Patients treated with iodine-131 stay in isolation because they radiate, and each visit adds to the nurses' dose. The ward needs a self-driving robot that goes to the bedside in their place. It shows and speaks instructions, hands each patient the right medicine, and measures blood pressure at the upper arm, forehead temperature and thyroid uptake at the neck. The patient sits on a chair and uses it alone.

It works indoors on smooth floors, among beds and people, and is wiped daily with disinfectant. Whatever holds medicine must come out for washing. Staff must be able to service it while it stands on its wheels. It charges itself at a station that will be built to suit it.

| Need | Target or limit |
|---|---|
| Yearly volume | 50 |
| Footprint, closed | at most 700 x 700 mm |
| Height | at most 1,500 mm |
| Mass, empty | at most 75 kg |
| Movement | at least 0.7 m/s ahead; also sideways, and turning on the spot |
| Floor | crosses 10 mm sills and 5° ramps; stays parked on a 5° ramp without power |
| Stopping | within 400 mm from full speed, before it touches |
| Supply | 24 V; runs 5 h, recharges within 8 h |
| Medicine | three separately locked places, each for 1 kg and a box of 90 x 60 x 50 mm |
| Measuring places | 800 to 1,050 mm above the floor |
| Arm | 22 to 32 cm round |
| Patient's loads | 200 N leaning on the top, 100 N head, 100 N elbow, 50 N arm |
| Display | picture at least 500 mm across its diagonal, VESA 100 mount |
| Stability | no tipping at a push of 15% of its weight at any height (IEC 60601-1) |

The designer's answer:

**What the ward asks of the machine**

I budget 60 kg, but adding up the pieces gives an estimate of 68 kg, so I size with 68. With 3 kg of medicine that is 71 kg, or 174 N a wheel on four wheels. The hard cases are a 10 mm sill, a push high up, and a person in the way.

**1. Four omni wheels on the diagonals**

Two driven wheels with castors can't move sideways. Three omni wheels can, but their tipping line lies at half the wheels' distance from the centre: 143 mm, even with wheels 285 mm out, about the most that a 700 mm base holds behind 30 mm safety edges. Four wheels only 210 mm out give 210 x 0.707 = 148 mm.

Four wheels need springing to stay on the floor. Each has a 40 N/mm coil-over unit with 8 mm of travel each way. About 131 N of sprung weight rests on each, which takes up 3.3 mm. One wheel on a 10 mm edge shifts each spring by 2.5 mm, so all four still press.

**2. Torque, bearings and brakes**

A 5° ramp takes 61 N, 1 m/s² takes 71 N and rolling about 21 N: 153 N in all. Each wheel then needs 153 / (4 x 0.707) x 0.076 = 4.1 N m. A 100 W motor gives 0.32 N m x 25 x 0.9 = 7.2 N m through its 25:1 gearbox; I count on 7.

The 15 mm C45 axle runs in two 6002 bearings in a milled aluminium carrier, so the gearbox carries torque only. With the outer row of rollers on the floor, the outer bearing sees 174 x 52 / 15 = 603 N, against a static rating of about 2.8 kN. The carrier slides on two 10 mm hardened rods. That row's 44.5 mm overhang puts 174 x 44.5 / 34 / 2 = 114 N on each ball bushing, against about 550 N static.

Spring-applied brakes hold 5 N m a wheel. Along a diagonal only two wheels count: 2 x 5 / 0.076 = 132 N, twice what the ramp asks.

**3. Stopping before contact**

From 0.8 m/s the stop takes 0.8 x 0.12 + 0.8² / (2 x 1.5) = 0.31 m. A soft edge that deep is impossible, so a safety lidar with a 450 mm protective field guards that speed. It can't see behind. There, and close to a bed or the dock, the robot creeps at 0.1 m/s, which stops in 12 + 3.3 = 15.3 mm. Hollow safety edges front and rear, 30 mm deep, give 20 mm after they switch. Nine pairs of ultrasonic and infrared sensors, 40° apart, watch the floor zone.

**4. A ring that catches a lean**

A steel ring runs under the base, 254 mm out (262 at the rear) and 15.5 mm off the floor. A lower ring would catch sooner, but at 6 mm it would ground on a 10 mm sill. A wider one could gain only 16 mm before it stood outside the skin, which has a radius of 270 mm.

With the springs taken as rigid, the ring lands at 8.4° sideways. The centre of mass, estimated at 381 mm high, is then still 198 mm inside it: 666 N x 198 / 923 = 143 N of push at the deck.

**5. Two columns, with the battery between them**

Two 6 mm aluminium plates hold the wheel units and drivers. Two 40 x 40 profiles rise from the upper plate to the deck plate. One central column would be simpler but would block the battery. The 150 mm between the two lets the 136 mm pack slide in from the rear, low down. A load-bearing skin loses too, because service would dismantle the structure.

**6. Three drawers to the side**

The arm sleeve fills the deck's left and the neck counter its front middle. Three drawers at 88 mm pitch need 264 mm, and only 230 mm is left beside the chin rest. So they open to the right.

Nobody needs to close them by motor. A constant-force spring of 5.5 N opens each drawer against a damper in about 3 s, a solenoid bolt locks it, and a hand shuts it. The 120 mm travel brings the whole bin clear of the side wall, and the bin lifts out for washing.

**7. Arm, neck and screen**

The sleeve tilts 20° by hand on sprung friction washers that hold 1.3 N m. An elbow at 100 N, up to 71 mm behind the pivots on its seat, makes up to 7.1 N m, so a heavy arm rolls the sleeve to its stop. That stays open: the pivots need a lock, or friction for 7.1 N m. The two M4 stop screws, 22 mm from the pivots, take 7.1 / 0.022 = 323 N together; the stress in the nylon round them is still to be worked out.

The cuff is bought, as are the pumps and valves. The valves open without current, so a power loss frees the arm. So does a switch under the screen.

The 3.3 kg monitor sits on a 6 N m torque hinge, against about 2 N m of its own moment. A bent steel neck carries it. Four nylon props pass a patient's lean from the deck's top to its plate.

**8. Power and heat**

The pack holds 25.6 V x 25.6 Ah = 655 Wh. With a tenth kept to release the brakes, 5 h allows 118 W on average. The dock's 8 A leaves 4.4 A for the pack: 25.6 / 4.4 = 5.8 h. An 80 mm fan moves about 30 m³/h, which warms by 6 K on 60 W.

**Making 50 a year**

- Skirts, body shells, deck shells, belly pan and front panel: vacuum-formed 3 mm ABS (the panel 2.5 mm), routed and drilled. This asks for draft, open shapes and rounded edges. Injection moulds this large don't suit 50 sets.
- Sensor bands: acrylic, cut flat and bent hot.
- Housings, blocks, drawers and sleeve (but for its flat ABS back): powder-printed PA12, painted where seen.
- Plates: laser cut, drilled and tapped 6061-T6. Brackets: bent 3 mm steel or 5052 (the wheel guides 4 mm steel), with radii the press can make.
- Carriers milled; axles, posts and spacers turned.
- Bought: wheels, gearboxes, motors, drivers, shock absorbers, battery, lidar, cameras, computer, monitor, hinge, cuff, pumps, valves and range sensors.

**Cables and hoses**

Motor leads cross between the lower plates with free length for the springing. The deck's cables rise between the columns to a comb in its floor, where they are tied. The screen's leads and the cuff's hoses hang in bows whose slack takes the tilt.

**Assembly and service**

1. Build each wheel unit aside, thread it on its rods and screw it under the base plate.
2. Add drivers, then the upper plate with its columns.
3. Fit pan, ring and skirts.
4. Fit battery tray, boards, contactors, lidar, camera, computer and fan.
5. Bolt on the deck floor; fit drawers, neck, counter and air circuit.
6. Add the deck's top, sleeve, screen and console, then the front and rear shells.
7. Slide in the battery and close its cover.

Once the small service cover is off, the body shells come off, the rear one first, with everything else in place. Four screws from above then free each skirt, which bares wheels and drivers on the standing robot. Ring, pan and whole wheel units come off downward. That work misses the need to service the robot on its wheels: it must be lifted. A wheel can't come out from under its own load, so I ask the buyer: may this work be done on a workshop lift? It must hold the base plate, since ring and pan have to come free.

**Check against the brief**

- Volume: met; the largest tools are forming and bending moulds.
- Footprint: 594 x 600 mm as modelled. The base moved out by 50 mm makes it 640 x 700 mm, which leaves nothing for the tolerances of skirts and safety edges: the screen must come low enough to let the base move out less, and the result be measured.
- Height: met, 1,361 mm with the camera at its highest in the tilt.
- Mass: 68 kg estimated as modelled. The wider base adds about 4.6 kg (plates 2.8, ring 1.1, skins 0.7), which makes 72.6 kg before the second lidar: too near the limit to call met, so to be weighed.
- Movement: met. 0.8 m/s ahead needs 71 of the wheels' 120 rpm; sideways it is held to 0.3 m/s. With all four wheels driven alike it turns on the spot.
- Floor: parking is met, and the drives have the torque for the ramp; what climbing the sill asks has to be worked out. The ring clears the ramp's foot by an estimated 3 mm and a 10 mm sill by 5.5 mm at rest; crossing both is to be tested. The wider base takes about (50 - 35) x tan 5° = 1.3 mm of the 3 mm. A 15 mm sill needs a ramp.
- Stopping: ahead, 310 mm worked out; to be tested. Sideways, missed: beside the rear half only the range sensors could stop it before it touches. Back, missed too: the lidar can't see there, and the safety edge stops the creeping robot only once it touches. The second lidar must cover both.
- Supply: 24 V and recharge met, 5.8 h; the 5 h run is to be tested. So is docking by the rear beacon receivers, once there is a station.
- Medicine: met; each bin is about 110 x 70 x 63 mm inside, and each drawer has its own bolt. 1 kg in an open drawer hangs 96.5 mm beyond the middle of its bushings: 0.95 N m, or at most 22 MPa in its two 6 mm rails.
- Wiping: not shown. Alcohol can craze stressed ABS, and the cuff's liner is cloth. Sheet, paint and liner must be tried with the ward's disinfectant, and replaced if they suffer.
- Measuring places: met, 923 mm for the arm and 899 mm for the neck. The forehead thermometer is cordless and held by hand.
- Arm: met; the cuff takes 17 to 35 cm, and its ring is 114 mm wide.
- Patient's loads: to be tested, above all on the deck away from its props. Over the drawers the 3 mm skin has none: its sag under 200 N has to be worked out first, and ribs added if it is too much. The elbow's 100 N also rolls the sleeve to its stop until its pivots get their lock or friction.
- Display: met, 564 mm, on a VESA 100 bracket; a loudspeaker speaks the instructions.
- Stability: 15% is 100 N. At the deck the estimate is 111 N in the worst direction with the springs' travel: enough, but by a thin margin, so to be tested. At the screen's top it is 76 N: missed. The robot therefore carries the no-pushing sign that the standard accepts. With 200 N leaning on the deck's edge, a sideways push of about 69 N would tip it. A sign steadies nothing, so wheels, ring and skirt must move out by up to 50 mm, all that the 700 mm footprint leaves: 100 N at the screen's top needs (100 - 76) x 1,338 / 666 = 48 mm more, and at the camera, up to 1,361 mm high, (100 x 1,361 - 76 x 1,338) / 666 = 52 mm. So 50 mm isn't enough: neck and console must also be shortened to lower the screen. The line between two wheels gains only 50 x 0.707 = 35 mm, so tipping, with and without the lean, and the ring's clearance on the ramp have to be worked out again. The front safety edge will also stand 89 mm ahead of the chin rest instead of 39 mm, so a seated patient's reach has to be tried.

A trade-off and an open hazard remain. The robot can't be pushed by hand until its brakes are released, and its sides have no safety edge, so sideways travel relies on the lidar, which doesn't see beside the rear half, and on the range sensors. These alone can't be trusted to spare a person there: a second safety lidar must cover the rear half, and room for it near the battery hatch has to be found.

For the buyer: the model that follows still has the narrower base, the taller neck and a single lidar. It could fall on someone or strike someone beside it, so all three changes must be in, and shown to work, before it is released. The question about the lift must be answered by then too.

design.py (build123d, millimetres) builds the pieces and their assembly, and ends with product, the parts list, where each made piece names the folder of its shop programs. Its other words: bodies: what moves as one, the first standing still; joins: how the copies of a body hold; joints: a tree, each at 0 in the pose drawn; stops: copies that meet at the end of a range; couples: gears, screws, belts and cables; rolls: how it runs on the floor; springs: their two ends; cables: drawn only; order: each copy with the way it comes from, and how far; show: about six seconds of the product at work; along: threaded on before the wire is fixed; carries: the load of its use; yearly: how many are made in a year; spec: the ratings, loads, sizes and flows of such a product; drives: what moves each axis; tools: tool points with their payload. Part 1 of 4:

FILE: design.py
"""Ward nursing robot: four sprung omni wheels, a formed body, a deck with medicine drawers
a blood pressure sleeve and a thyroid counter, and a tilting screen. It faces -y."""

import math
from functools import cache

from build123d import *


# ---------------------------------------------------------------- skin
wall = 3  # of the formed shells
seam = 1
glue_line = 0.1
swell, free_side = 0.06, 0.3  # room for the side of a formed sheet that lies off the tool: on a floor, on a wall
base_r, waist_r = 270, 137
skirt_z, shoulder_z, deck_z = 48, 195, 767
band_z, band_top, band_r, band_t = 113, 153, 267.5, 2
bumper_z, bumper_top, bumper_span = 74, 100, 120
bumper_t, bumper_taper, bumper_wall, bumper_foot = 30, 6, 2, 5  # the depth of the hollow safety edges
rear_bumper_span = 134
# Outlines are corners (u, v, radius), anticlockwise.
body_outline = [(0, 25), (240, 25), (base_r, 60, 30), (base_r, band_z - 6, 8), (band_r, band_z - 0.5, 2), (band_r, band_top + 0.5, 2),
                (base_r, band_top + 6, 8), (base_r, 199, 70), (169, 373, 360), (waist_r, 525, 900), (waist_r, 820), (0, 820)]
pan_z, pan_top, light_r, light_top = 22, 58, 240, 64  # the pan and the skid ring below it make the black under-skirt
pan_outline = [(0, pan_z), (242, pan_z, 15), (245, pan_top + 20), (0, pan_top + 20)]
slot_z, slot_h, slot_w, slot_level, slot_rise = 293.5, 27, 380, 60, 5
liner_t, liner_back = 4, [(30, -148), (215, -36)]  # the slot's back wall, in plan
blister_z, blister_lean, blister_rise, blister_across, blister_along = 276, 30, 17, 80, 200
panel_outline = [(-94, 790), (-88, 392, 55), (0, 350, 100), (88, 392, 55), (94, 790)]
panel_lap = 9
camera_z, window_l, window_w, bar_l, bar_w = 611, 142, 40, 120, 17
lens_z = [(21, 7), (7, 4), (-5, 7), (-27, 7)]  # height on the bar, diameter
hatch_outline = [(-104, 170), (104, 170), (104, 301, 14), (-104, 301, 14)]
service_z, service_w, service_h = 642, 70, 42
speaker_z, grille_pitch = 715, 7
fan_z, fan_w, fan_t, fan_bore, fan_pitch = 566, 80, 25, 76, 71.5
vent_w, vent_pitch, outlet_l, inlet_l, inlet_z = 6, 10, 72, 56, 262  # the slots of the air's way

deck_w, deck_front, deck_rear, deck_top = 590, -235, 215, 923
deck_plan = [(-deck_w / 2, deck_front, 70), (deck_w / 2, deck_front, 70), (deck_w / 2, deck_rear, 100), (-deck_w / 2, deck_rear, 100)]
tub_top, deck_edge = 785, 7
deck_draft = 1
tub_draft = 8
sleeve_x, sleeve_z, trough_r, trough_flare = -187, 923, 94, 14
tray_outline = [(330, 918), (266, 918, 20), (246, 899, 30), (180, 899, 60), (140, deck_top, 50)]
arch_outline = [(-140, 755), (140, 755), (140, tub_top), (122, tub_top, 12), (82, 845, 75), (-82, 845, 75), (-122, tub_top, 12), (-140, tub_top)]
arch_recess = [(-113, 750), (113, 750), (70, 826, 65), (-70, 826, 65)]
arch_w, arch_t, arch_depth, switch_z = 262, 12, 8, 797
chin_outline = [(-65, 854, 36), (65, 854, 36), (65, 935, 12), (-65, 935, 12)]
chin_out, chin_back, counter_z = 26, -165, 899
console_top, console_lift = 1034, 1  # it stands on a gasket
console_side = [(5, deck_top), (205, deck_top), (200, console_top), (116, console_top), (112, 1017)]
console_face, console_edge = [(-97, deck_top), (97, deck_top), (90, console_top), (-90, console_top)], 8
vent_z = 1004
stop_x, reset_x, release_x, stop_z = -70, 62, 100, 860  # the three buttons in the deck's rear wall
holster_x, holster_y, holster_w, holster_d = 164, 150, 48, 38
breather_x, breather_z, breather_d = 112, 908, 3  # a pinhole beside the chin rest
sleeve_r, lip_r, sleeve_bore, ring_bore, cuff_bore = 91, 96, 74, 57, 52
sleeve_front, sleeve_rear = -247, -81
screen_w, screen_h, screen_z, screen_y, screen_t, screen_curve = 516, 298, 1040, 114, 18, 1800
bezel, bezel_chin, vesa, vesa_y = 11, 15, 100, 150  # VESA 100

# ---------------------------------------------------------------- chassis
sheet, plate = 3, 6  # bent steel, flat aluminium
wheel_d, wheel_w, track_r, rollers, roller_r = 152, 34, 210, 9, 9
axle_z, spring_travel, gear_ratio = wheel_d / 2, 8, 25
carrier_x, carrier_t, carrier_w, carrier_up, carrier_down = 159, 30, 120, 32, 35  # up and down from the axle
rod_d, rod_y, guide_t, guide_w, guide_hole_y = 10, 47, 4, 126, 82
bearing_d, bearing_od, bearing_w, bearing_gap, pilot_d, pilot_h = 15, 32, 9, 6, 40, 3  # 6002
gearbox_w, gearbox_l, gearbox_pcd, motor_holes, stub_d, stub_l = 60, 50, 52, 47, 12, 20
motor_l, brake_l, encoder_l = 40, 22, 14
hub_at = track_r - wheel_w / 2 - carrier_x
axle_l = hub_at + wheel_w - 0.5
wheel_key, stub_key = (5, 20, hub_at + wheel_w / 2), (4, 14, -stub_l / 2)  # DIN 6885: width, length, middle
bush_d, bush_l, bush_gap, buffer_t = 19, 29, 5, 4  # two LM10UU on each rod
base_z, base_plate_r, upper_z, upper_plate_r = 120, 235, 192, 257
guide_z = pan_z + wall
rod_x = carrier_x + carrier_t / 2
carrier_top, pad_y, pad_t = axle_z + carrier_up, 27, 4
shock_d, shock_rod_d, shock_z, shock_seat, shock_spring = 16, 6, 121, 2, (18, 27)  # the spring's bore and outside
skid_gap, skid_post_r, skid_post_angle = 0.5, 216, 10  # the gap lies under the formed pan, so that the skid ring always seats on its posts
skid_ring_r, skid_ring_bore, skid_ring_edge, skid_ring_z = 254, 364, 0.5, pan_z - skid_gap - plate
skid_shift = 4  # the ring is two half circles; the rear one stands back, so that its middle lies this far back, toward the centre of mass
skid_sleeve, skid_ring_sink = (6.4, 15, wall + skid_gap), (13.44, 6.6)
post_d, post_xy, spine_w, spine_x = 20, 95, 40, 95
floor_1, floor_2 = base_z + plate, upper_z + plate
driver_r, driver_holes, way_r = 165, 76, 106
board_l, board_w, board_t, board_holes, spacer_h, board_xy = 130, 76, 1.6, (120, 66), 8, (168, 55)
battery_w, battery_h, battery_front, battery_rear, battery_tab = 136, 92, -62, 186, (84, 230)
plug_y, plug_z, plug_pins, plug_holes = -73, 262, 16, 42
tray_holes, tray_end = [(x, y) for x in (-45, 45) for y in (-30, 160)], 248
unit_z, unit_holes = 325, 110
contactor_x, contactor_y, contactor_w, contactor_h, contactor_holes, stud_pitch = 40, -115, 36, 46, 52, 22
front_way, rear_way = (158, -72), (132, 168)  # the upper plate's cable windows
lidar_y, lidar_z, lidar_holes, lidar_feet = -165, 228, 40, 104
hat_z, camera_top, service_top, hat_w, hat_y, hat_rows, datum_z = 520, 718, 748, 120, 90, (545, 695), 620
boss_x, boss_z, panel_boss_z = 44, 700, 675
computer_z, computer_rows = 435, (390, 480)
sensor_angles = [40 * k for k in range(-4, 5)]  # from the front
sonar_z, sonar_pitch, sonar_d, infrared_z, infrared_pitch, sensor_r = 126, 22, 16, 145, 20, 255.5
sonar_holes, infrared_holes = [(-22, 119), (22, 133)], [(-18.5, infrared_z), (18.5, infrared_z)]
skirt_blocks = [half + a for half in (0, 180) for a in (-78, -26, 26, 78)]
body_blocks, body_foot = [-90, 90], (226, 15)
shell_blocks, body_block_r, shell_screw_z = [115, 245], 247, 222
block_play = 5.5  # the holes for the bonded blocks' M4 screws take up the shells' shrinkage
hatch_angle, hatch_z = 24, 268
contact_angle, receiver_angle, bumper_lead, rear_lead, lead_z = 8, 17, -10, 212, (bumper_z + bumper_top) / 2
contact_z = socket_z = 171  # above the sensor band, so that the rear safety edge runs unbroken
contact_sleeve, contact_t, contact_sink = (4.3, 7, 7), 3, (8.96, 4.3)
contact_in = base_r - wall - 0.1
contact_out = contact_in + contact_sleeve[2]
socket_h = 4  # of the socket strips on the bought units
# Where the plugs stand on the three boards
power_plugs = {"battery": (-42, -28), "coil": (-4, -31), "main switch": (14, -31), "converter": (36, -30), "contacts": (22, 0), "status": (58, -14), "release": (-59, -20),
               "driver 3": (-46, 31), "driver 4": (-32, 31), "driver 1": (-18, 31), "driver 2": (-4, 31), "charger": (24, 31), "dock": (44, 31)}
motion_plugs = {"right beacon": (-48, -30), "drivers": (-32, -30), "light": (-16, -30), "sensors": (2, -30), "right receiver": (30, -30), "left receiver": (45, -30),
                "left beacon": (-58, -12), "battery": (-58, 8), "5 V": (10, 31), "computer": (28, 31), "relay": (44, 31), "status": (58, 14)}
deck_plugs = {"valves": (-32, -30), "computer": (5, -28), "latch 1": (24, -28), "latch 2": (46, -28), "latch 3": (55, -10), "12 V": (55, 10), "screen": (27, 28),
              "vent switch": (5, 28), "stop": (-12, 28), "fill pump": (-49, 30), "pump": (-37, 30), "bladder": (-55, -8), "bag": (-42, -2)}

# ---------------------------------------------------------------- inside the deck
floor_3 = deck_z + wall + plate
deck_blocks = [(-175, deck_front, 0), (175, deck_front, 0), (130, deck_rear, 180), (-130, deck_rear, 180), (-deck_w / 2, 20, -90)]
deck_block_in = 26
drawer_ys, drawer_pitch, drawer_travel = [-118, -30, 58], 88, 120
drawer_x, drawer_face, drawer_w, drawer_z, drawer_top, front_z, front_top = 124, 292, 78, 806, 874, 789, 879
drawer_skin, bin_x = 2, 181
rail_d, rail_y, rail_z, rail_float, slide_d, slide_l, lug_l = 6, 24, 794, 0.6, 12, 35, 37  # LM6LUU
frame_x, frame_w, frame_top, cushion_t, overtravel = 55, 286, 801, 3, 1.5
frame_end = drawer_x + lug_l + drawer_travel + cushion_t
frame_holes = [(x, drawer_ys[1] + s * drawer_pitch / 2) for x in (76, 243) for s in (-1, 1)]
drum_x, drum_r, drum_h = 271, 9, 17.5
tape_y, tape_z, tape_w, tape_t, tape_end = -34.5, 788, 16, 3 * 0.1, drawer_x + 6  # three leaves
damper_x, damper_y, damper_h, damper_holes, pinion_r, rack_w, rack_l = 256, -3, 22, 30, 10, 4, 130
latch_x, latch_h, latch_holes, latch_stroke, tail_z = 104, 40, 40, 8, 822
neck_w, neck_front, neck_rear, neck_toe, neck_holes = 80, 160, 195, 126, [(x, y) for x in (-58, 58) for y in (136, 174)]
hinge_y, hinge_z, screen_tilt = 175, 1173, (-5, 20)
grip_y, grip_zs, grip_leads = 180, (885, 990), [(-8, 4), (8, 6)]  # the screen's two leads in the neck: x, diameter
bow_x, bow_z = 30, 1100  # the crown of their slack, behind the screen
pivot_y, pivot_z, sleeve_tilt, flat_x = -100, 945, (0, 20), 83
pin_d, pin_shank, pin_thread, washer_t, flange_t, stop_r, stop_boss, discs = 8, 9.5, 10, 1.5, 2.6, 22, 2.2, 3
yoke_y, yoke_w, yoke_holes = -108, 48, [(x, y) for x in (-60, 60) for y in (-12, 12)]
stand_y, stand_top, stand_feet, counter_d, saddle_holes = -195, 874, 124, 32, 46
air_xy, air_holes, manifold_y, manifold_holes = (-170, 95), [(-57, 0), (57, 0)], -8, 68
hose_d, barb_d, tap_d = 6, 5, 3.4  # 4 x 6 hose on the barbs, 2.5 x 5 on the sensors' taps
nipple_r, cuff_hoses = 65, [(-16, -29), (-34, -1)]  # bladder and wrapping bag: the nipple's angle, and y where its hose enters the deck
hose_lead, hose_bows = 5, [(45, 14, 12, 88), (52, -28, 2, 84)]  # each hose's bow: how far out, up and back its crown lies, and how far out it joins the grommet's axis
deck_board_xy = (-35, 68)
arch_holes, arch_foot = [(x, deck_front + 26) for x in (-85, 85)], 5
console_holes = [(x, 1013) for x in (-22, 22)]  # x, z in the neck's web
comb_window, comb_h, comb_holes, riser_y = (0, -26, 96, 40), 12, [(x, -55) for x in (-30, 30)], -38
risers = {"stop": (-40, 5), "CAN": (-30, 4), "reset": (-20, 3), "release": (-10, 3), "counter": (0, 4), "picture": (10, 6), "main switch": (20, 5), "12 V": (30, 5)}  # x, diameter
props, prop_d, prop_toe = [(-40, -125, 90), (40, -125, 90), (94, -74, 0), (40, 8, 180)], 16, 15  # x, y, the way its foot points
drains = [(-245, -30), (176, -30), (-165, 160), (150, 140)]
back_r, back_t, back_angles = 83, 4, range(30, 360, 60)
rest_w, rest_flange, rest_seat, rest_lip, rest_rise = 40, 8, 48, 898, 30  # the seat's length behind the sleeve; the forearm rises at 30 degrees

ADD, CUT, KEEP = Mode.ADD, Mode.SUBTRACT, Mode.INTERSECT
X, Y, Z = Vector(1, 0, 0), Vector(0, 1, 0), Vector(0, 0, 1)
PITCH = {2: 0.4, 3: 0.5, 4: 0.7, 5: 0.8, 6: 1, 8: 1.25}


# ================================================================ sketches and features
def outline(corners):
    """A face inside corners (u, v) or (u, v, radius)."""
    ends, edges = [], []
    for k, (u, v, *radius) in enumerate(corners):
        here, r = Vector(u, v), radius[0] if radius else 0
        back, on = ((Vector(*corners[(k + step) % len(corners)][:2]) - here).normalized() for step in (-1, 1))
        half = math.radians(back.get_angle(on)) / 2
        reach = r / math.tan(half)
        ends.append((here + back * reach, here + (back + on).normalized() * r * (1 / math.sin(half) - 1), here + on * reach) if r > 0 else (here,))
    for corner, following in zip(ends, ends[1:] + ends[:1]):
        if len(corner) > 1:
            edges.append(Edge.make_three_point_arc(*corner))
        if (following[0] - corner[-1]).length > 1e-4:
            edges.append(Edge.make_line(corner[-1], following[0]))
    face = Face(Wire(edges))
    return face if face.normal_at().Z > 0 else -face


def inset(corners, by):
    """The same corners, moved inward."""
    moved = []
    for k, (u, v, *radius) in enumerate(corners):
        here = Vector(u, v)
        a, b = (here - Vector(*corners[k - 1][:2])).normalized(), (Vector(*corners[(k + 1) % len(corners)][:2]) - here).normalized()
        p = here + Vector(-a.Y - b.Y, a.X + b.X) * by / (1 + a.dot(b))
        moved.append((p.X, p.Y, *(r - by * math.copysign(1, a.cross(b).Z) for r in radius)))
    return moved


def oblong(u, v, length, width, radius=0):
    return [(u + a * length / 2, v + b * width / 2, radius) for a, b in ((-1, -1), (1, -1), (1, 1), (-1, 1))]


def strip(points, t):
    """The section of bent sheet: t thick to the left of the points, with an inner radius of t."""
    ways = [(Vector(*b) - Vector(*a)).normalized() for a, b in zip(points, points[1:])]
    right, left = [], []
    for point, a, b in zip(points, ways[:1] + ways, ways + ways[-1:]):
        p, turn = Vector(*point) + Vector(-a.Y - b.Y, a.X + b.X) * t / (1 + a.dot(b)), round(a.cross(b).Z)
        right.append((*point, {1: 2 * t, -1: t, 0: 0}[turn]))
        left.append((p.X, p.Y, {1: t, -1: 2 * t, 0: 0}[turn]))
    return right + left[::-1]


def prism(corners, axis, start, end, mode=ADD):
    """Extrudes an outline along an axis; it lies in y z, x z or x y."""
    plane, way = {"x": (Plane.YZ, X), "y": (Plane.XZ, Y), "z": (Plane.XY, Z)}[axis]
    extrude(Pos(way * start) * (plane * outline(corners)), end - start, dir=way, mode=mode)


def lathe(corners, mode=ADD):
    """Revolves an outline (radius, z) about z."""
    revolve(Plane.XZ * outline(corners), Axis.Z, mode=mode)


def block(x0, x1, y0, y1, z0, z1, mode=ADD):
    add(Solid.make_box(x1 - x0, y1 - y0, z1 - z0, Plane((x0, y0, z0))), mode=mode)


def pegs(d, starts, way, length, mode=ADD):
    add([Solid.make_cylinder(d / 2, length, Plane(Vector(start), z_dir=way)) for start in starts], mode=mode)


def holes(d, starts, way, depth):
    pegs(d, starts, way, depth, CUT)


def countersinks(starts, way, head=6.72, bore=3.4):
    """For ISO 10642 heads, 2.24 d across."""
    top = head / 2 + 0.2
    add([Solid.make_cone(top, bore / 2, top - bore / 2, Plane(Vector(start) - way * 0.2, z_dir=way)) for start in starts], mode=CUT)


def level(points, z):
    return [(x, y, z) for x, y in points]


def square(length, width=None, x=0, y=0):
    return [c[:2] for c in oblong(x, y, length, width or length)]


def facing(point, way):
    """A place with its z along the way."""
    return Plane(Vector(point), z_dir=way).location


def around(angle):
    """Turns +x to that many degrees from the front."""
    return Rot(0, 0, angle - 90)


def moved(place, point):
    return (place * Pos(point)).position


def pointing(place, way=Z):
    return moved(place, way) - place.position


def polar(r, angle):
    return r * math.cos(math.radians(angle)), r * math.sin(math.radians(angle))


def arc_slot(r, start, end, width):
    """A slot about the origin, between two angles."""
    with BuildSketch() as slot:
        SlotArc(Edge.make_circle(r, start_angle=start, end_angle=end), width)
    return slot.face()


def body_point(z, depth=0):
    """A point of the shoulder's cone at that height, and its outward normal."""
    (r0, z0, _), (r1, z1, _) = body_outline[7:9]
    normal = Vector(z1 - z0, 0, r0 - r1).normalized()
    return Vector(r0 + (r1 - r0) * (z - z0) / (z1 - z0), 0, z) - normal * depth, normal


# ================================================================ the skin, as solids
@cache
def body_form(depth=0):
    """Skirt, shoulder and pedestal, that deep under the skin."""
    corners = inset(body_outline, depth)
    with BuildPart() as form:
        lathe([(0, corners[0][1]), *corners[1:-1], (0, corners[-1][1])])
    return form.solid()


@cache
def front_form(depth=0):
    """The same with the oval blister round the lidar."""
    across, along = blister_across - depth, blister_along - depth
    reach = 115
    end_r = math.sqrt(along**2 - reach**2) - along + across
    crown, _ = body_point(blister_z)
    with BuildPart() as blister:
        with BuildSketch(Plane.XZ):
            with BuildLine():
                ThreePointArc((end_r, -reach), (across, 0), (end_r, reach))
                Polyline((end_r, reach), (0, reach), (0, -reach), (end_r, -reach))
            make_face()
        revolve(axis=Axis.Z)
    place = around(0) * Pos(crown) * Rot(0, -blister_lean, 0) * Pos(blister_rise - blister_across, 0, 0) * Rot(0, 0, 180)
    with BuildPart() as form:
        add(body_form(depth))
        add(place * blister.part)
    return form.solid()


@cache
def deck_form(depth=0):
    """The deck with its sleeve trough and its tray: a sharp core, grown to round its edges."""
    flare, floor = math.tan(math.radians(trough_flare)), sleeve_z - trough_r
    foot = trough_r * math.tan(math.radians(45 - trough_flare / 2))
    across = [(-380, 700), (330, 700), *tray_outline, (sleeve_x + foot + trough_r * flare, deck_top, 14), (sleeve_x + foot, floor, trough_r - 0.01),
              (sleeve_x - foot, floor, trough_r - 0.01), (sleeve_x - foot - 200 * flare, floor + 200), (-380, floor + 200)]
    below = 20
    with BuildPart() as form:
        extrude(Pos(0, 0, tub_top - below) * outline(inset(deck_plan, deck_edge - below * math.tan(math.radians(deck_draft)))), 260, taper=deck_draft)
        prism(inset(across, deck_edge), "y", -300, 300, KEEP)
        offset(amount=deck_edge - depth, kind=Kind.ARC)
    return form.solid()


@cache
def tub_form(depth=0):
    above, lean = 34, math.tan(math.radians(tub_draft))
    with BuildPart() as form:
        rim = outline(inset(deck_plan, depth / math.cos(math.radians(tub_draft)) - above * lean))
        extrude(-(Pos(0, 0, tub_top + above) * rim), tub_top + above - deck_z - depth, taper=tub_draft)
        fillet(form.edges().group_by(Axis.Z)[0], 15 - depth)
    return form.solid()


@cache
def pan_form(depth=0):
    corners = inset(pan_outline, depth)
    with BuildPart() as form:
        lathe([(0, corners[0][1]), corners[1], corners[2], (0, corners[2][1])])
    return form.solid()


def wall_point(x, y, turn, z, depth=0):
    """A point of the deck's wall over (x, y) of its plan, and the outward normal; turn is 0 in front."""
    out, lean = Vector(*polar(1, turn - 90)), math.radians(deck_draft)
    normal = out * math.cos(lean) + Z * math.sin(lean)
    return Vector(x, y, z) - out * (z - tub_top) * math.tan(lean) - normal * depth, normal


# ================================================================ base shells
wheel_frames = [Rot(0, 0, 45 + 90 * k) for k in range(4)]
wheel_well = oblong(track_r + 1, 0, 42, 134, 12)
quarters = [Rot(0, 0, 90 * k) for k in range(4)]
skid_spots = [polar(skid_post_r, 90 * k + s * skid_post_angle) for k in range(4) for s in (-1, 1)]
front_sensors, rear_sensors = [a for a in sensor_angles if abs(a) < 90], [a for a in sensor_angles if abs(a) > 90]


def radial_holes(d, angle, spots):
    """Holes (diameter, outer end, way in) through the skirt at spots (across, z) about that angle."""
    return [(d, moved(around(angle), (base_r + 1, y, z)), pointing(around(angle), -X)) for y, z in spots]


def sensor_holes(angles):
    pair = lambda pitch, z: [(-pitch / 2, z), (pitch / 2, z)]
    return [h for a in angles for h in radial_holes(sonar_d + 0.5, a, pair(sonar_pitch, sonar_z)) + radial_holes(9, a, pair(infrared_pitch, infrared_z))]


front_skirt_holes = sensor_holes(front_sensors) + radial_holes(6, bumper_lead, [(0, lead_z)])
rear_skirt_holes = (sensor_holes(rear_sensors) + radial_holes(16.2, 180, [(0, socket_z)]) + radial_holes(6, rear_lead, [(0, lead_z)])
                    + [h for s in (-1, 1) for h in radial_holes(7.2, 180 + s * contact_angle, [(0, contact_z)]) + radial_holes(12.2, 180 + s * receiver_angle, [(0, socket_z)])])


def skirt_half(side, drilled):
    with BuildPart() as skirt:
        add(body_form())
        add(body_form(wall), mode=CUT)
        block(-300, 300, *sorted((side * seam / 2, side * 300)), skirt_z, shoulder_z, KEEP)
        add([Solid.make_cylinder(d / 2, 12, Plane(start, z_dir=way)) for d, start, way in drilled], mode=CUT)
    return skirt.part


@cache
def make_front_skirt():
    return skirt_half(-1, front_skirt_holes)


@cache
def make_rear_skirt():
    return skirt_half(1, rear_skirt_holes)


band_in, band_span = band_r + glue_line, 179.8
sonar_offset = math.degrees(sonar_pitch / 2 / (band_in + band_t / 2))


def band_half(angles):
    """Black acrylic that passes infrared; it runs anticlockwise from +x, with holes at those angles."""
    with BuildPart() as band:
        with BuildSketch(Plane.XZ.rotated((0, 0, 90 - band_span / 2))):
            with Locations((band_in + band_t / 2, (band_z + band_top) / 2)):
                Rectangle(band_t, band_top - band_z - 1)
        revolve(axis=Axis.Z, revolution_arc=band_span)
        for angle in (90 + a + s * sonar_offset for a in angles for s in (-1, 1)):
            holes(sonar_d + 0.8, [(*polar(band_r - 2, angle), sonar_z)], Vector(*polar(1, angle)), 8)
    return band.part


rear_band_angles = [a % 360 - 180 for a in rear_sensors]


@cache
def make_front_band():
    return band_half(front_sensors)


@cache
def make_rear_band():
    return band_half(rear_band_angles)


def safety_edge(span):
    """A hollow rubber profile with closed ends; its chamber folds flat after it has switched."""
    nose, half = base_r + bumper_t, polar(base_r, span / 2)[1]
    section = [(base_r, bumper_z), (nose, bumper_z + bumper_taper, 8), (nose, bumper_top - bumper_taper, 8), (base_r, bumper_top)]
    start = Rot(0, 0, -span / 2)
    with BuildPart() as chamber:
        revolve(start * (Plane.XZ * outline(inset(section, bumper_wall))), Axis.Z, span)
        holes(2 * (base_r + bumper_foot), [(0, 0, 0)], Z, bumper_top)
        block(0, nose, 2 * bumper_wall - half, half - 2 * bumper_wall, bumper_z, bumper_top, KEEP)
    with BuildPart() as edge:
        revolve(start * (Plane.XZ * outline(section)), Axis.Z, span)
        prism(oblong(0, lead_z, 2 * half, bumper_top - bumper_z + 0.2, 5), "x", 100, nose + 1, KEEP)
        add(chamber.part, mode=CUT)
    return edge.part


@cache
def make_bumper():
    return safety_edge(bumper_span)


@cache
def make_rear_bumper():
    return safety_edge(rear_bumper_span)


@cache
def make_belly_pan():
    with BuildPart() as pan:
        add(pan_form())
        add(pan_form(wall), mode=CUT)
        block(-300, 300, -300, 300, 0, pan_top, KEEP)
        for frame in wheel_frames:
            extrude(frame * outline(wheel_well), pan_top, mode=CUT)
        holes(4.5, [moved(frame, (rod_x, 0, 0)) for frame in wheel_frames], Z, 30)
        holes(skid_sleeve[1] + 1, level(skid_spots, 0), Z, 30)
    return pan.part


@cache
def skid_ring_blank():
    with BuildPart() as piece:
        prism(oblong(0, skid_shift, 2 * skid_ring_r, 2 * (skid_ring_r + skid_shift), skid_ring_r), "z", skid_ring_z, skid_ring_z + plate)
        holes(skid_ring_bore, [(0, 0, skid_ring_z)], Z, plate)
        for frame in wheel_frames:
            extrude(frame * outline(wheel_well), pan_z, mode=CUT)
        holes(skid_ring_sink[1], level(skid_spots, skid_ring_z), Z, plate)
        countersinks(level(skid_spots, skid_ring_z), Z, *skid_ring_sink)
    return piece.part


@cache
def make_skid_ring():
    """Runs all round, past the wheels, so that the robot lands on it whichever way it leans. It clears a 10 mm sill and a 5 degree ramp, and takes a jack"""
    with BuildPart() as piece:
        add(skid_ring_blank())
        underside, *_, top = piece.faces().sort_by(Axis.Z)
        cuts = underside.wires().sort_by(SortBy.LENGTH)[len(skid_spots):]  # wheel wells, bore and rim
        chamfer([edge for wire in (*cuts, top.outer_wire()) for edge in wire.edges()], skid_ring_edge)
    return piece.part


@cache
def make_skid_sleeve():
    """It passes the pan, so that the ring is clamped to its post metal to metal."""
    return ring(*skid_sleeve)


@cache
def make_light_strip():
    """Stuck inside the pan's rim; it shines over the rim and down past the skirt."""
    with BuildPart() as light:
        lathe([(light_r - 1.5, pan_top - 6), (light_r + 4, pan_top - 6), (light_r + 4, light_top), (light_r - 1.5, light_top)])
        add(pan_form(wall), mode=KEEP)
    return light.part


@cache
def make_sensor_holder():
    with BuildPart() as holder:
        prism(oblong(0, 134, 54, 37, 3), "x", sensor_r, base_r)
        add(body_form(wall), mode=KEEP)
        holes(sonar_d + 1, [(sensor_r, s * sonar_pitch / 2, sonar_z) for s in (-1, 1)], X, 20)
        prism(oblong(0, infrared_z, 31, 12, 1), "x", sensor_r, base_r, CUT)
        holes(1.7, [(sensor_r, y, z) for y, z in sonar_holes + infrared_holes], X, 6.5)
    return holder.part


@cache
def make_ultrasonic_sensor():
    with BuildPart() as sensor:
        prism(oblong(0, sonar_z, 50, 20, 1), "x", sensor_r - board_t, sensor_r)
        cans = [(sensor_r, s * sonar_pitch / 2, sonar_z) for s in (-1, 1)]
        pegs(sonar_d, cans, X, 14)
        holes(sonar_d - 6, [(x + 12, y, z) for x, y, z in cans], X, 2)
        block(sensor_r - 8, sensor_r - board_t, -12, 12, sonar_z - 4, sonar_z + 6)  # bus sockets
        holes(2.4, [(sensor_r, y, z) for y, z in sonar_holes], -X, board_t)
    return sensor.part


@cache
def make_sonar_mesh():
    with BuildPart() as mesh:
        pegs(sonar_d - 6, [(0, 0, 0)], Z, 1.5)
    return mesh.part


@cache
def make_infrared_sensor():
    with BuildPart() as sensor:
        prism(oblong(0, infrared_z, 44, 8, 3), "x", sensor_r - board_t, sensor_r)
        block(sensor_r - 5, sensor_r + 7, -14.75, 14.75, infrared_z - 5.5, infrared_z + 5.5)
        pegs(8, [(sensor_r + 7, s * infrared_pitch / 2, infrared_z) for s in (-1, 1)], X, 3)
        holes(2.4, [(sensor_r, y, z) for y, z in infrared_holes], -X, board_t)
    return sensor.part


@cache
def make_skirt_block():
    """Hangs under the upper plate on a screw from above, so that the skirts slide off the standing robot."""
    low = band_top + 8
    with BuildPart() as piece:
        prism([(body_block_r - 8, upper_z), (body_block_r - 8, upper_z - 14, 3), (base_r - 10, low), (base_r, low), (base_r, upper_z)], "y", -8, 8)
        block(base_r - 10, base_r, -16, 16, low, upper_z)
        add(body_form(wall), mode=KEEP)
        holes(5, [(body_block_r, 0, upper_z)], -Z, 10.5)
    return piece.part


@cache
def make_contact_block():
    with BuildPart() as piece:
        prism(oblong(0, contact_z, 50, 28, 5), "x", base_r - 3, contact_out + 1)
        add(body_form(), mode=CUT)
        prism(oblong(0, contact_z, 42.6, 20.6, 3.3), "x", contact_out, contact_out + 1, CUT)
        holes(7.3, [(base_r - 5, 0, contact_z)], X, 12)
    return piece.part


@cache
def make_contact_sleeve():
    """The screw clamps contact, sleeve, washer and lug metal to metal, so no plastic carries the contact pressure."""
    return ring(*contact_sleeve)


lug_t, lug_reach, lug_up = 0.8, 17, 3.3


@cache
def make_contact_lug():
    with BuildPart() as lug:
        prism([(-4, -4, 3.9), (4, -4, 3.9), (4, 10), (-4, 10)], "z", 0, lug_t)
        pegs(6, [(0, 8, lug_up)], Y, lug_reach - 8)
        holes(4.3, [(0, 0, 0)], Z, lug_t)
    return lug.part


@cache
def make_dock_contact():
    """The screw's head lies flush, so that the dock's contact meets the plated face"""
    with BuildPart() as contact:
        prism(oblong(0, 0, 20, 42, 3), "z", 0, contact_t)
        holes(contact_sink[1], [(0, 0, 0)], Z, contact_t)
        countersinks([(0, 0, contact_t)], -Z, *contact_sink)
    return contact.part


# ================================================================ body shells
body_top = deck_z - seam / 2
slot_middle = lambda x: slot_z + max(abs(x) - slot_level, 0) * math.tan(math.radians(slot_rise))


def slot_outline(reach, half, end_r=0):
    edge = lambda s: [(s * x, slot_middle(x) - s * half, r) for x, r in ((-reach, end_r), (-slot_level, 300), (slot_level, 300), (reach, end_r))]
    return edge(1) + edge(-1)


lidar_slot = slot_outline(slot_w / 2, slot_h / 2, 12)
camera_window = oblong(0, camera_z, window_w, window_l, window_w / 2)
service_window = oblong(0, service_z, service_w, service_h, 8)
grille = [(grille_pitch * (i + j % 2 / 2), speaker_z + 6 * j) for i in range(-4, 4) for j in range(-3, 4)
          if math.hypot(grille_pitch * (i + j % 2 / 2), 6 * j) < 22]
service_holes = [(-29, service_z), (29, service_z)]
# The fan draws 30 m3/h in through the battery cover and the slot's liners, past pack and computer, and out above the computer: 60 W warm that by 6 K.
outlet_slots = [oblong(0, fan_z + vent_pitch * k, outlet_l, vent_w, vent_w / 2) for k in range(-3, 4)]
inlet_slots = [oblong(s * (inlet_l / 2 + 4), inlet_z + vent_pitch * k, inlet_l, vent_w, vent_w / 2) for s in (-1, 1) for k in range(-2, 3)]
hatch_places = [around(180 + s * hatch_angle) for s in (-1, 1)]
hatch_point, hatch_normal = body_point(hatch_z)
shell_point, shell_normal = body_point(shell_screw_z)
shell_holes = [(moved(around(a), shell_point), -pointing(around(a), shell_normal)) for a in shell_blocks]


@cache
def make_front_shell():
    with BuildPart() as shell:
        add(front_form())
        add(front_form(wall), mode=CUT)
        block(-300, 300, -300, -seam / 2, shoulder_z + seam, body_top, KEEP)
        prism(lidar_slot, "y", -300, 0, CUT)
        prism(panel_outline, "y", -300, 0, CUT)
    return shell.part


@cache
def make_rear_shell():
    with BuildPart() as shell:
        add(body_form())
        add(body_form(wall), mode=CUT)
        block(-300, 300, seam / 2, 300, shoulder_z + seam, body_top, KEEP)
        prism(hatch_outline, "y", 0, 300, CUT)
        for window in (service_window, *outlet_slots):
            prism(window, "y", 0, 300, CUT)
        holes(3, [(x, 100, z) for x, z in grille], Y, 60)
        holes(10, [(s * boss_x, 100, boss_z) for s in (-1, 1)], Y, 60)
        for start, way in shell_holes:
            holes(3.4, [start], way, wall + 1)
            countersinks([start], way)
    return shell.part


@cache
def make_battery_cover():
    with BuildPart() as cover:
        add(body_form())
        add(body_form(wall), mode=CUT)
        block(-300, 300, 0, 300, shoulder_z + seam, body_top, KEEP)
        prism(inset(hatch_outline, seam), "y", 0, 300, KEEP)
        for slot in inlet_slots:
            prism(slot, "y", 0, 300, CUT)
        for place in hatch_places:
            holes(4.5, [moved(place, hatch_point + hatch_normal)], -pointing(place, hatch_normal), 6)
    return cover.part


@cache
def make_cover_block():
    with BuildPart() as piece:
        extrude(facing(hatch_point, -hatch_normal) * outline(oblong(0, 0, 22, 40, 4)), 15)
        add(body_form(wall), mode=KEEP)
        holes(5, [hatch_point], -hatch_normal, wall + 10)
    return piece.part


@cache
def make_body_block():
    """Bonded to the front shell across its seam; the hole behind the seam takes a screw from above, and the rear shell's corner lies on it."""
    toe = body_foot[0] - 10
    with BuildPart() as piece:
        prism([(toe, floor_2), (base_r, floor_2), (base_r, floor_2 + 32), (body_block_r - 9, floor_2 + 32, 4), (body_block_r - 9, floor_2 + 5, 3), (toe, floor_2 + 5)], "y", -28, 28)
        add(body_form(wall), mode=KEEP)
        holes(block_play, [(body_foot[0], s * body_foot[1], floor_2) for s in (-1, 1)], Z, 5)
    return piece.part


@cache
def make_seam_strip():
    """Stuck inside the front shell's edge; the rear shell laps over it."""
    with BuildPart() as seal:
        add(body_form(wall))
        add(body_form(wall + 2), mode=CUT)
        block(0, 300, -10, 10, floor_2 + 33, body_top - 1, KEEP)
    return seal.part


@cache
def make_shell_block():
    """Stays on the upper plate, so that the rear shell comes off by itself."""
    with BuildPart() as piece:
        prism([(body_block_r - 9, floor_2), (base_r, floor_2), (base_r, floor_2 + 32), (body_block_r - 9, floor_2 + 32, 4)], "y", -10, 10)
        add(body_form(wall), mode=KEEP)
        holes(5, [(body_block_r, 0, floor_2)], Z, 10.5)
        holes(4, [shell_point], -shell_normal, wall + 7.5)
    return piece.part


panel_tape_t = 0.8
panel_depth = wall + panel_tape_t
panel_t = 2.5


@cache
def make_grey_panel():
    with BuildPart() as panel:
        add(body_form(panel_depth))
        add(body_form(panel_depth + panel_t), mode=CUT)
        block(panel_outline[0][0] - panel_lap, panel_outline[-1][0] + panel_lap, -300, 0, panel_outline[2][1] - panel_lap, body_top, KEEP)
        prism(camera_window, "y", -300, 0, CUT)
    return panel.part


@cache
def make_panel_tape():
    with BuildPart() as tape:
        add(body_form(wall))
        add(body_form(panel_depth), mode=CUT)
        prism(inset(panel_outline, 1 - panel_lap), "y", -300, 0, KEEP)
        prism(inset(panel_outline, -1), "y", -300, 0, CUT)
        block(-300, 300, -300, 0, shoulder_z, body_top - 1, KEEP)
    return tape.part


@cache
def make_camera_bezel():
    back, floor = -119, -123
    rim = lambda corners, y: Pos(0, y, 0) * (Plane.XZ * outline(corners))
    with BuildPart() as piece:
        prism(inset(camera_window, -6), "y", -150, back)
        add(body_form(panel_depth + panel_t), mode=KEEP)
        prism(inset(camera_window, 0.3), "y", -150, back)
        add(body_form(panel_depth - 0.5), mode=KEEP)
        mouth = oblong(0, camera_z, bar_w + 1, bar_l + 1, (bar_w + 1) / 2)
        loft([rim(mouth, floor), rim(inset(mouth, -9.5), -139)], mode=CUT)
        prism(mouth, "y", floor, back, CUT)
    return piece.part


@cache
def make_panel_boss():
    with BuildPart() as boss:
        pegs(14, [(boss_x, -hat_y, panel_boss_z)], -Y, 50)
        pegs(26, [(boss_x, -hat_y - 22, panel_boss_z)], -Y, 28)
        add(body_form(panel_depth + panel_t), mode=KEEP)
        holes(5, [(boss_x, -hat_y, panel_boss_z)], -Y, 11)
    return boss.part


@cache
def make_rear_boss():
    with BuildPart() as boss:
        pegs(15, [(boss_x, hat_y, boss_z)], Y, 50)
        pegs(26, [(boss_x, hat_y + 25, boss_z)], Y, 25)
        add(body_form(wall), mode=KEEP)
        holes(3.4, [(boss_x, hat_y, boss_z)], Y, 5)
        holes(10, [(boss_x, hat_y + 5, boss_z)], Y, 50)
    return boss.part


@cache
def make_fan_duct():
    """Bonded round the outlet; it slips over the fan as the rear shell goes on."""
    mouth, start = oblong(0, fan_z, fan_w + 2, fan_w + 2, 5), hat_y + fan_t - 5
    with BuildPart() as duct:
        prism(inset(mouth, -3), "y", start, 160)
        add(body_form(wall), mode=KEEP)
        prism(mouth, "y", start, 160, CUT)
    return duct.part


@cache
def make_service_cover():
    with BuildPart() as cover:
        prism(inset(service_window, -6), "y", 100, 160)
        add(body_form(-free_side), mode=CUT)
        pegs(9, [(x, hat_y, z) for x, z in service_holes], Y, 60)
        add(body_form(-free_side - wall), mode=KEEP)
        holes(3.4, [(x, hat_y, z) for x, z in service_holes], Y, 4)
        holes(6.4, [(x, hat_y + 4, z) for x, z in service_holes], Y, 60)
    return cover.part


liner_way = (Vector(*liner_back[1]) - Vector(*liner_back[0])).normalized()
liner_out = Vector(liner_way.Y, -liner_way.X)
beacon_x, beacon_d = 176, 12


def on_liner(x, up=0):
    return Vector(*liner_back[0], slot_middle(x) + up) + liner_way * (x - liner_back[0][0]) / liner_way.X


beacon_y, beacon_z = on_liner(beacon_x - 9).Y, slot_middle(beacon_x)


@cache
def make_right_slot_liner():
    low, high = slot_z - slot_h / 2, slot_z + slot_h / 2
    (x0, y0), (x1, y1) = liner_back
    with BuildPart() as liner:
        prism(slot_outline(x1 + 20, slot_h / 2 + liner_t), "y", -260, 0)
        prism(slot_outline(x1 + 30, slot_h / 2), "y", -260, 0, CUT)
        prism([(x0, y0), (x1, y1), (x1, y1 + 10), (x0, y0 + 10)], "z", low - 10, high + 30)
        prism(oblong(beacon_x, beacon_z, 18, slot_h + 4), "y", beacon_y, beacon_y + 16)
        prism(slot_outline(x1 + 10, slot_h / 2 + liner_t - 0.5), "y", -270, 10, KEEP)
        prism([(glue_line, -260), (x1 + 15, -260), (x1 + 15, y1 + 3), (x1, y1 + 3), (x0, y0 + 3), (glue_line, y0 + 3)], "z", low - 10, high + 30, KEEP)
        add(front_form(wall), mode=KEEP)
        prism([(-29, lidar_y - 29, 29), (29, lidar_y - 29, 29), (29, y0 + 5), (-29, y0 + 5)], "z", low - liner_t, low, CUT)
        holes(beacon_d + 0.2, [(beacon_x, beacon_y, beacon_z)], Y, 20)
        holes(3, [on_liner(78 + 5.4 * i + 2.7 * (j % 2), 6 * j) + liner_out for i in range(13) for j in (-1, 0, 1)], -liner_out, 6)  # air inlet
    return liner.part


@cache
def make_left_slot_liner():
    with BuildPart() as liner:
        add(mirror(make_right_slot_liner(), Plane.YZ, mode=Mode.PRIVATE))
    return liner.part


@cache
def make_beacon_receiver():
    with BuildPart() as receiver:
        lathe([(0, -18), (beacon_d / 2, -18), (beacon_d / 2, 1.5, 1.5), (0, 1.5)])
    return receiver.part


# ================================================================ deck shells
drawer_notch = [(drawer_ys[0] - drawer_pitch / 2 - 0.5, 770), (drawer_ys[2] + drawer_pitch / 2 + 0.5, 770),
                (drawer_ys[2] + drawer_pitch / 2 + 0.5, front_top + 1.5, 6), (drawer_ys[0] - drawer_pitch / 2 - 0.5, front_top + 1.5, 6)]
arch_notch = inset(arch_outline, -seam)
yoke_slots = [oblong(sleeve_x + s * (flat_x + 1), yoke_y, 13, yoke_w + 12, 6.5) for s in (-1, 1)]
neck_window = oblong(8, 111, 152, 172, 8)  # under the console; it also opens on the deck board and the latches' hand releases
holster_window = oblong(holster_x, holster_y, holster_w, holster_d, 9)
hose_ways = [Vector(math.cos(math.radians(angle)), 0, math.sin(math.radians(angle))) for angle, _ in cuff_hoses]
hose_holes = [(Vector(sleeve_x, y, sleeve_z) + way * (trough_r + wall), -way) for (_, y), way in zip(cuff_hoses, hose_ways)]  # high in the trough's wall
rear_buttons = [wall_point(x, deck_rear, 180, stop_z, wall) for x in (reset_x, release_x)]
chin_holes = [wall_point(x, deck_front, 0, 886, wall) for x in (-44, 44)]
deck_wall_holes = ([(4, *h) for h in chin_holes] + [(10, *h) for h in hose_holes] + [(16.2, *h) for h in rear_buttons]
                   + [(20, *wall_point(0, deck_front, 0, counter_z, wall)), (22.3, *wall_point(stop_x, deck_rear, 180, stop_z, wall)),
                      (breather_d, *wall_point(breather_x, deck_front, 0, breather_z, wall))])
deck_block_places = [Pos(x, y, 0) * Rot(0, 0, turn) for x, y, turn in deck_blocks]
deck_screws = [moved(p, (0, deck_block_in, 0)) for p in deck_block_places]
tub_screws = [(x, y) for x in (-225, 225) for y in (-185, 150)]
tub_window = oblong(0, 0, 244, 90, 30)  # the deck plate covers its rim all round, and is bedded on it in silicone
tub_notch = oblong(0, deck_front - 7, arch_w + 4, 2 * arch_t + 16, 4.5)

@cache
def make_deck_top():
    with BuildPart() as top:
        add(deck_form())
        add(deck_form(wall), mode=CUT)
        block(-400, 400, -400, 400, tub_top + seam, 1000, KEEP)
        prism(arch_notch, "y", deck_front - 5, deck_front + 10, CUT)
        prism(drawer_notch, "x", deck_w / 2 - 12, deck_w / 2 + 5, CUT)
        for window in (*yoke_slots, neck_window, holster_window):
            prism(window, "z", 800, 1000, CUT)
        for d, start, way in deck_wall_holes:
            holes(d, [start - way], way, wall + 2)
    return top.part


@cache
def make_deck_tub():
    with BuildPart() as tub:
        add(tub_form())
        add(tub_form(wall), mode=CUT)
        block(-400, 400, -400, 400, deck_z, tub_top, KEEP)
        prism(tub_window, "z", deck_z, tub_top, CUT)
        prism(tub_notch, "z", deck_z, tub_top, CUT)
        holes(4.5, level(tub_screws, deck_z), Z, wall)
        holes(block_play, [(p.X, p.Y, deck_z) for p in deck_screws], Z, wall)
        holes(8, level(drains, deck_z), Z, wall)  # what gets in runs out here, outside the pedestal
    return tub.part


@cache
def make_hose_grommet():
    with BuildPart() as grommet:
        lathe([(hose_d / 2 + 0.1, -wall - 2), (4.6, -wall - 2), (5.6, -wall - 0.3), (4.95, -wall - 0.3), (4.95, 0.2), (7, 0.2), (7, 1.7, 1), (hose_d / 2 + 0.1, 1.7)])
    return grommet.part


@cache
def make_yoke_seal():
    """Stuck over the slot in the trough's right wall, round the yoke's leg."""
    with BuildPart() as seal:
        add(deck_form(-1))
        block(sleeve_x + flat_x - 10, sleeve_x + flat_x + 10.5, yoke_y - yoke_w / 2 - 11, yoke_y + yoke_w / 2 + 11, 840, 920, KEEP)
        add(deck_form(), mode=CUT)
        block(sleeve_x + yoke_in, sleeve_x + yoke_in + sheet, yoke_y - yoke_w / 2, yoke_y + yoke_w / 2, 840, 920, CUT)
    return seal.part


gasket_t = 1.5


@cache
def make_console_gasket():
    """The console squeezes it by a third."""
    with BuildPart() as gasket:
        prism(inset(neck_window, -6), "z", deck_top, deck_top + gasket_t)
        prism([(x, min(y, neck_rear + 0.2), r) for x, y, r in neck_window], "z", deck_top, deck_top + gasket_t, CUT)
    return gasket.part


@cache
def make_deck_block():
    """Bonded inside the wall, which runs along x at y = 0."""
    skin = lambda z: wall_point(0, 0, 0, z, wall)[0].Y
    with BuildPart() as piece:
        prism([(deck_block_in - 9, floor_3), (deck_block_in + 8, floor_3), (deck_block_in + 8, floor_3 + 15, 3), (skin(816) + 5, 816), (skin(816), 816),
               (skin(790), 790)], "x", -12, 12)
        holes(5, [(0, deck_block_in, floor_3)], Z, 11)
    return piece.part


@cache
def make_switch_panel():
    face = lambda corners, y: Pos(0, y, 0) * (Plane.XZ * outline(corners))
    back = deck_front + arch_t
    with BuildPart() as arch:
        prism(arch_outline, "y", deck_front, back)
        prism([(deck_front + 2, deck_z, 10), (back, deck_z), (back, 850), (deck_front + 1, 850), (deck_front, tub_top)], "x", -arch_w / 2, arch_w / 2, KEEP)
        loft([face(arch_recess, deck_front + arch_depth), face(inset(arch_recess, -11), deck_front - 1)], mode=CUT)
        for x, y in arch_holes:
            prism([(x - 9, back), (x + 9, back), (x + 9, y + 8, 5), (x - 9, y + 8, 5)], "z", floor_3, floor_3 + arch_foot)
        holes(4.5, level(arch_holes, floor_3), Z, arch_foot)
        holes(22.3, [(0, deck_front, switch_z)], Y, arch_t)
    return arch.part


@cache
def make_chin_rest():
    front = deck_front - chin_out
    face = lambda corners, y: Pos(0, y, 0) * (Plane.XZ * outline(corners))
    pad = [(-46, 871, 20), (46, 871, 20), (46, 924, 4), (-46, 924, 4)]
    with BuildPart() as chin:
        loft([face(pad, front), face(inset(chin_outline, 3), front + 10), face(chin_outline, front + 16)], ruled=True)
        prism(chin_outline, "y", front + 16, deck_front + 12)
        prism([(-65, 915), (65, 915), *chin_outline[2:]], "y", deck_front + 12, chin_back)
        prism([(-70, front - 5), (70, front - 5), (70, chin_back, 40), (-70, chin_back, 40)], "z", 840, 940, KEEP)
        with Locations((0, deck_front + 10, 927 + 130)):
            Sphere(130, rotation=(0, 90, 0), mode=CUT)  # the hollow for the chin
        prism(oblong(0, 890, 70, 46, 12), "y", front + 8, deck_front + 6, CUT)
        add(deck_form(-free_side), mode=CUT)
        loft([face(oblong(0, counter_z, 26, 22, 2), front + 4), face(oblong(0, counter_z, 46, 32, 3), front - 1)], mode=CUT)
        holes(16.2, [(0, front, counter_z)], Y, 10)
        for start, way in chin_holes:
            holes(2.7, [start], way, 14)
    return chin.part


@cache
def make_counter_window():
    with BuildPart() as window:
        lathe([(0, 0), (8, 0), (8, 4.5), (7, 5.5), (0, 5.5)])
    return window.part


slope_way = (Vector(0, *console_side[-1][:2]) - Vector(0, *console_side[0])).normalized()
vent_point = Vector(0, *console_side[0]) + slope_way * (vent_z - deck_top) / slope_way.Z
vent_normal = Vector(0, -slope_way.Z, slope_way.Y)


def console_form(depth):
    """A sharp core, run on below the deck and grown to round its edges."""
    sunk = lambda foot, top: tuple(a + (a - b) * 2 * console_edge / (top[1] - foot[1]) for a, b in zip(foot, top))
    with BuildPart() as form:
        for corners, axis, start, end, mode in ((console_side, "x", -110, 110, ADD), (console_face, "y", -40, 220, KEEP)):
            prism(inset([sunk(corners[0], corners[-1]), sunk(corners[1], corners[2]), *corners[2:]], console_edge), axis, start, end, mode)
        offset(amount=console_edge - depth, kind=Kind.ARC)
        block(-110, 110, -40, 220, deck_top + console_lift + depth, 1100, KEEP)
    return form.solid()


@cache
def make_console():
    with BuildPart() as console:
        add(console_form(0))
        add(console_form(wall), mode=CUT)
        prism(oblong(0, 122, 116, 156, 8), "z", deck_top, deck_top + console_lift + wall + 1, CUT)
        block(-neck_w / 2 - 1, neck_w / 2 + 1, neck_front - 1, 220, deck_top, 1040, CUT)  # open to the rear: it slides off the neck
        for x, z in console_holes:
            prism([(neck_front - 30, console_top - 2), (neck_front - 10, z - 6), (neck_rear - sheet, z - 6), (neck_rear - sheet, console_top - 2)], "x", x - 5.5, x + 5.5)
            holes(5, [(x, neck_rear - sheet, z)], -Y, 10)
        holes(16.2, [vent_point + vent_normal], -vent_normal, wall + 2)
    return console.part


holster_floor, holster_lip = 872, 18


@cache
def make_holster():
    with BuildPart() as holster:
        prism(inset(holster_window, -5), "z", 890, deck_top + 4)
        fillet(holster.edges().group_by(Axis.Z)[-1], 2)
        left = holster_x - holster_w / 2
        lip = [(left - holster_lip, deck_top - 1), (left - holster_lip, deck_top + 3, 2), (left - 6, deck_top + 8, 3), (left + 2, deck_top + 8, 1), (left + 2, deck_top - 1)]
        prism(lip, "y", holster_y - 9, holster_y + 9)  # under the trigger
        add(deck_form(), mode=CUT)
        prism(inset(holster_window, 0.4), "z", holster_floor - 2.5, deck_top + 4)
        prism(inset(holster_window, 3), "z", holster_floor, deck_top + 4, CUT)
    return holster.part


@cache
def make_thermometer():
    side = [(-20, 0, 6), (20, 0, 6), (20, 84, 50), (0, 124, 14), (-20, 118, 6), (-14, 101, 6), (-26, 82, 7), (-20, 62, 10)]
    with BuildPart() as gun:
        prism(side, "y", -15, 15)
        fillet(gun.edges().filter_by(Axis.Y, reverse=True), 5.8)
        add(Solid.make_cone(9, 4.5, 32, Plane((-8, 0, 108), z_dir=(-3, 0, 2))))
        prism([(-18, 62), (-18, 78), (-28, 76, 2), (-25, 63, 2)], "y", -5, 5)  # trigger
    return gun.part


# ================================================================ sleeve; its pieces lie along y, about the sleeve's axis
def sleeve_ring(corners, mode=ADD):
    """Revolves an outline (radius, y) about y."""
    revolve(outline(corners), Axis.Y, mode=mode)


pivot_up = pivot_z - sleeve_z
ring_l, nipple_l = 20, 13
nipples = [polar(nipple_r, angle) for angle, _ in cuff_hoses]
back_holes = [polar(back_r, angle) for angle in back_angles]
rest_holes = [(x, z) for x, z in back_holes if z < 0]


@cache
def make_sleeve_barrel():
    lip = deck_front - 1
    with BuildPart() as barrel:
        sleeve_ring([(sleeve_bore - 1, sleeve_front, 2), (lip_r, sleeve_front, 9), (lip_r, lip), (sleeve_r, lip), (sleeve_r, sleeve_rear), (sleeve_r - 2, sleeve_rear),
                     (sleeve_r - 2, sleeve_front + 4, 5), (sleeve_bore + wall, sleeve_front + 4, 5), (sleeve_bore + wall, sleeve_rear), (sleeve_bore, sleeve_rear),
                     (sleeve_bore, sleeve_front + 4), (sleeve_bore - 1, sleeve_front + 4)])
        for s in (-1, 1):
            pad = [(s * r * math.cos(math.radians(a)), r * math.sin(math.radians(a))) for r, a in ((sleeve_r - 1, -28), (sleeve_r - 1, 28), (sleeve_bore + 1, 28),
                   (sleeve_bore + 1, 14), (sleeve_bore + 1, 0), (sleeve_bore + 1, -14), (sleeve_bore + 1, -28))]
            prism(pad, "y", pivot_y - 44, sleeve_rear)
            block(*sorted((s * (flat_x - 5), s * (flat_x + 1))), pivot_y - 44, sleeve_rear, -34, 34)
            prism([(s * flat_x, pivot_y - 41), (s * (sleeve_r + 1), pivot_y - 50), (s * (sleeve_r + 1), sleeve_rear), (s * flat_x, sleeve_rear)], "z", -50, 50, CUT)
            holes(6.94, [(s * flat_x, pivot_y, pivot_up)], -X * s, 8)
            holes(6.2, [(s * flat_x, pivot_y, pivot_up)], -X * s, 16)
            pegs(11, [(s * flat_x, pivot_y - stop_r, pivot_up)], X * s, stop_boss)
            holes(5, [(s * (flat_x + stop_boss), pivot_y - stop_r, pivot_up)], -X * s, 9)
        for angle in back_angles:
            for width, length in ((9, 16), (2, sleeve_rear - sleeve_front - 3)):  # a screw boss, run on as a rib between the two walls
                extrude(Rot(0, -angle, 0) * Pos(0, sleeve_rear, 0) * (Plane.XZ * outline(oblong(back_r - 0.5, 0, 15, width))), length, dir=-Y)
        holes(2.7, [(x, sleeve_rear, z) for x, z in back_holes], -Y, 13)
    return barrel.part


@cache
def make_sleeve_ring():
    y = sleeve_front
    with BuildPart() as ring:
        sleeve_ring([(sleeve_bore - 1.3, y + 2, 1), (sleeve_bore - 1.3, y + 4), (sleeve_bore - 0.3, y + 4), (sleeve_bore - 0.3, y + ring_l), (sleeve_bore - 3, y + ring_l),
                     (sleeve_bore - 3, y + 9, 2), (ring_bore + 3, y + 11, 2), (ring_bore + 3, y + ring_l), (ring_bore, y + ring_l), (ring_bore, y + 7, 3), (64, y + 5), (65, y + 2, 1.5)])
    return ring.part


@cache
def make_cuff():
    """A wrapping bag closes the curler round the arm; the thin measuring bladder lies inside that, in a pleated cloth liner."""
    pleats = 12
    folds = lambda r, y: Pos(0, y, 0) * (Plane.XZ * outline([(*polar(r + (6 if k % 2 else -1), 180 * k / pleats), 2 if k % 2 else 12) for k in range(2 * pleats)]))
    with BuildPart() as cuff:
        pegs(2 * sleeve_bore - 0.3, [(0, sleeve_front + ring_l, 0)], Y, sleeve_rear - sleeve_front - ring_l)
        loft([folds(cuff_bore + 3, sleeve_front + ring_l), folds(cuff_bore, sleeve_rear)], ruled=True, mode=CUT)
        pegs(barb_d, [(x, sleeve_rear, z) for x, z in nipples], Y, nipple_l)
    return cuff.part
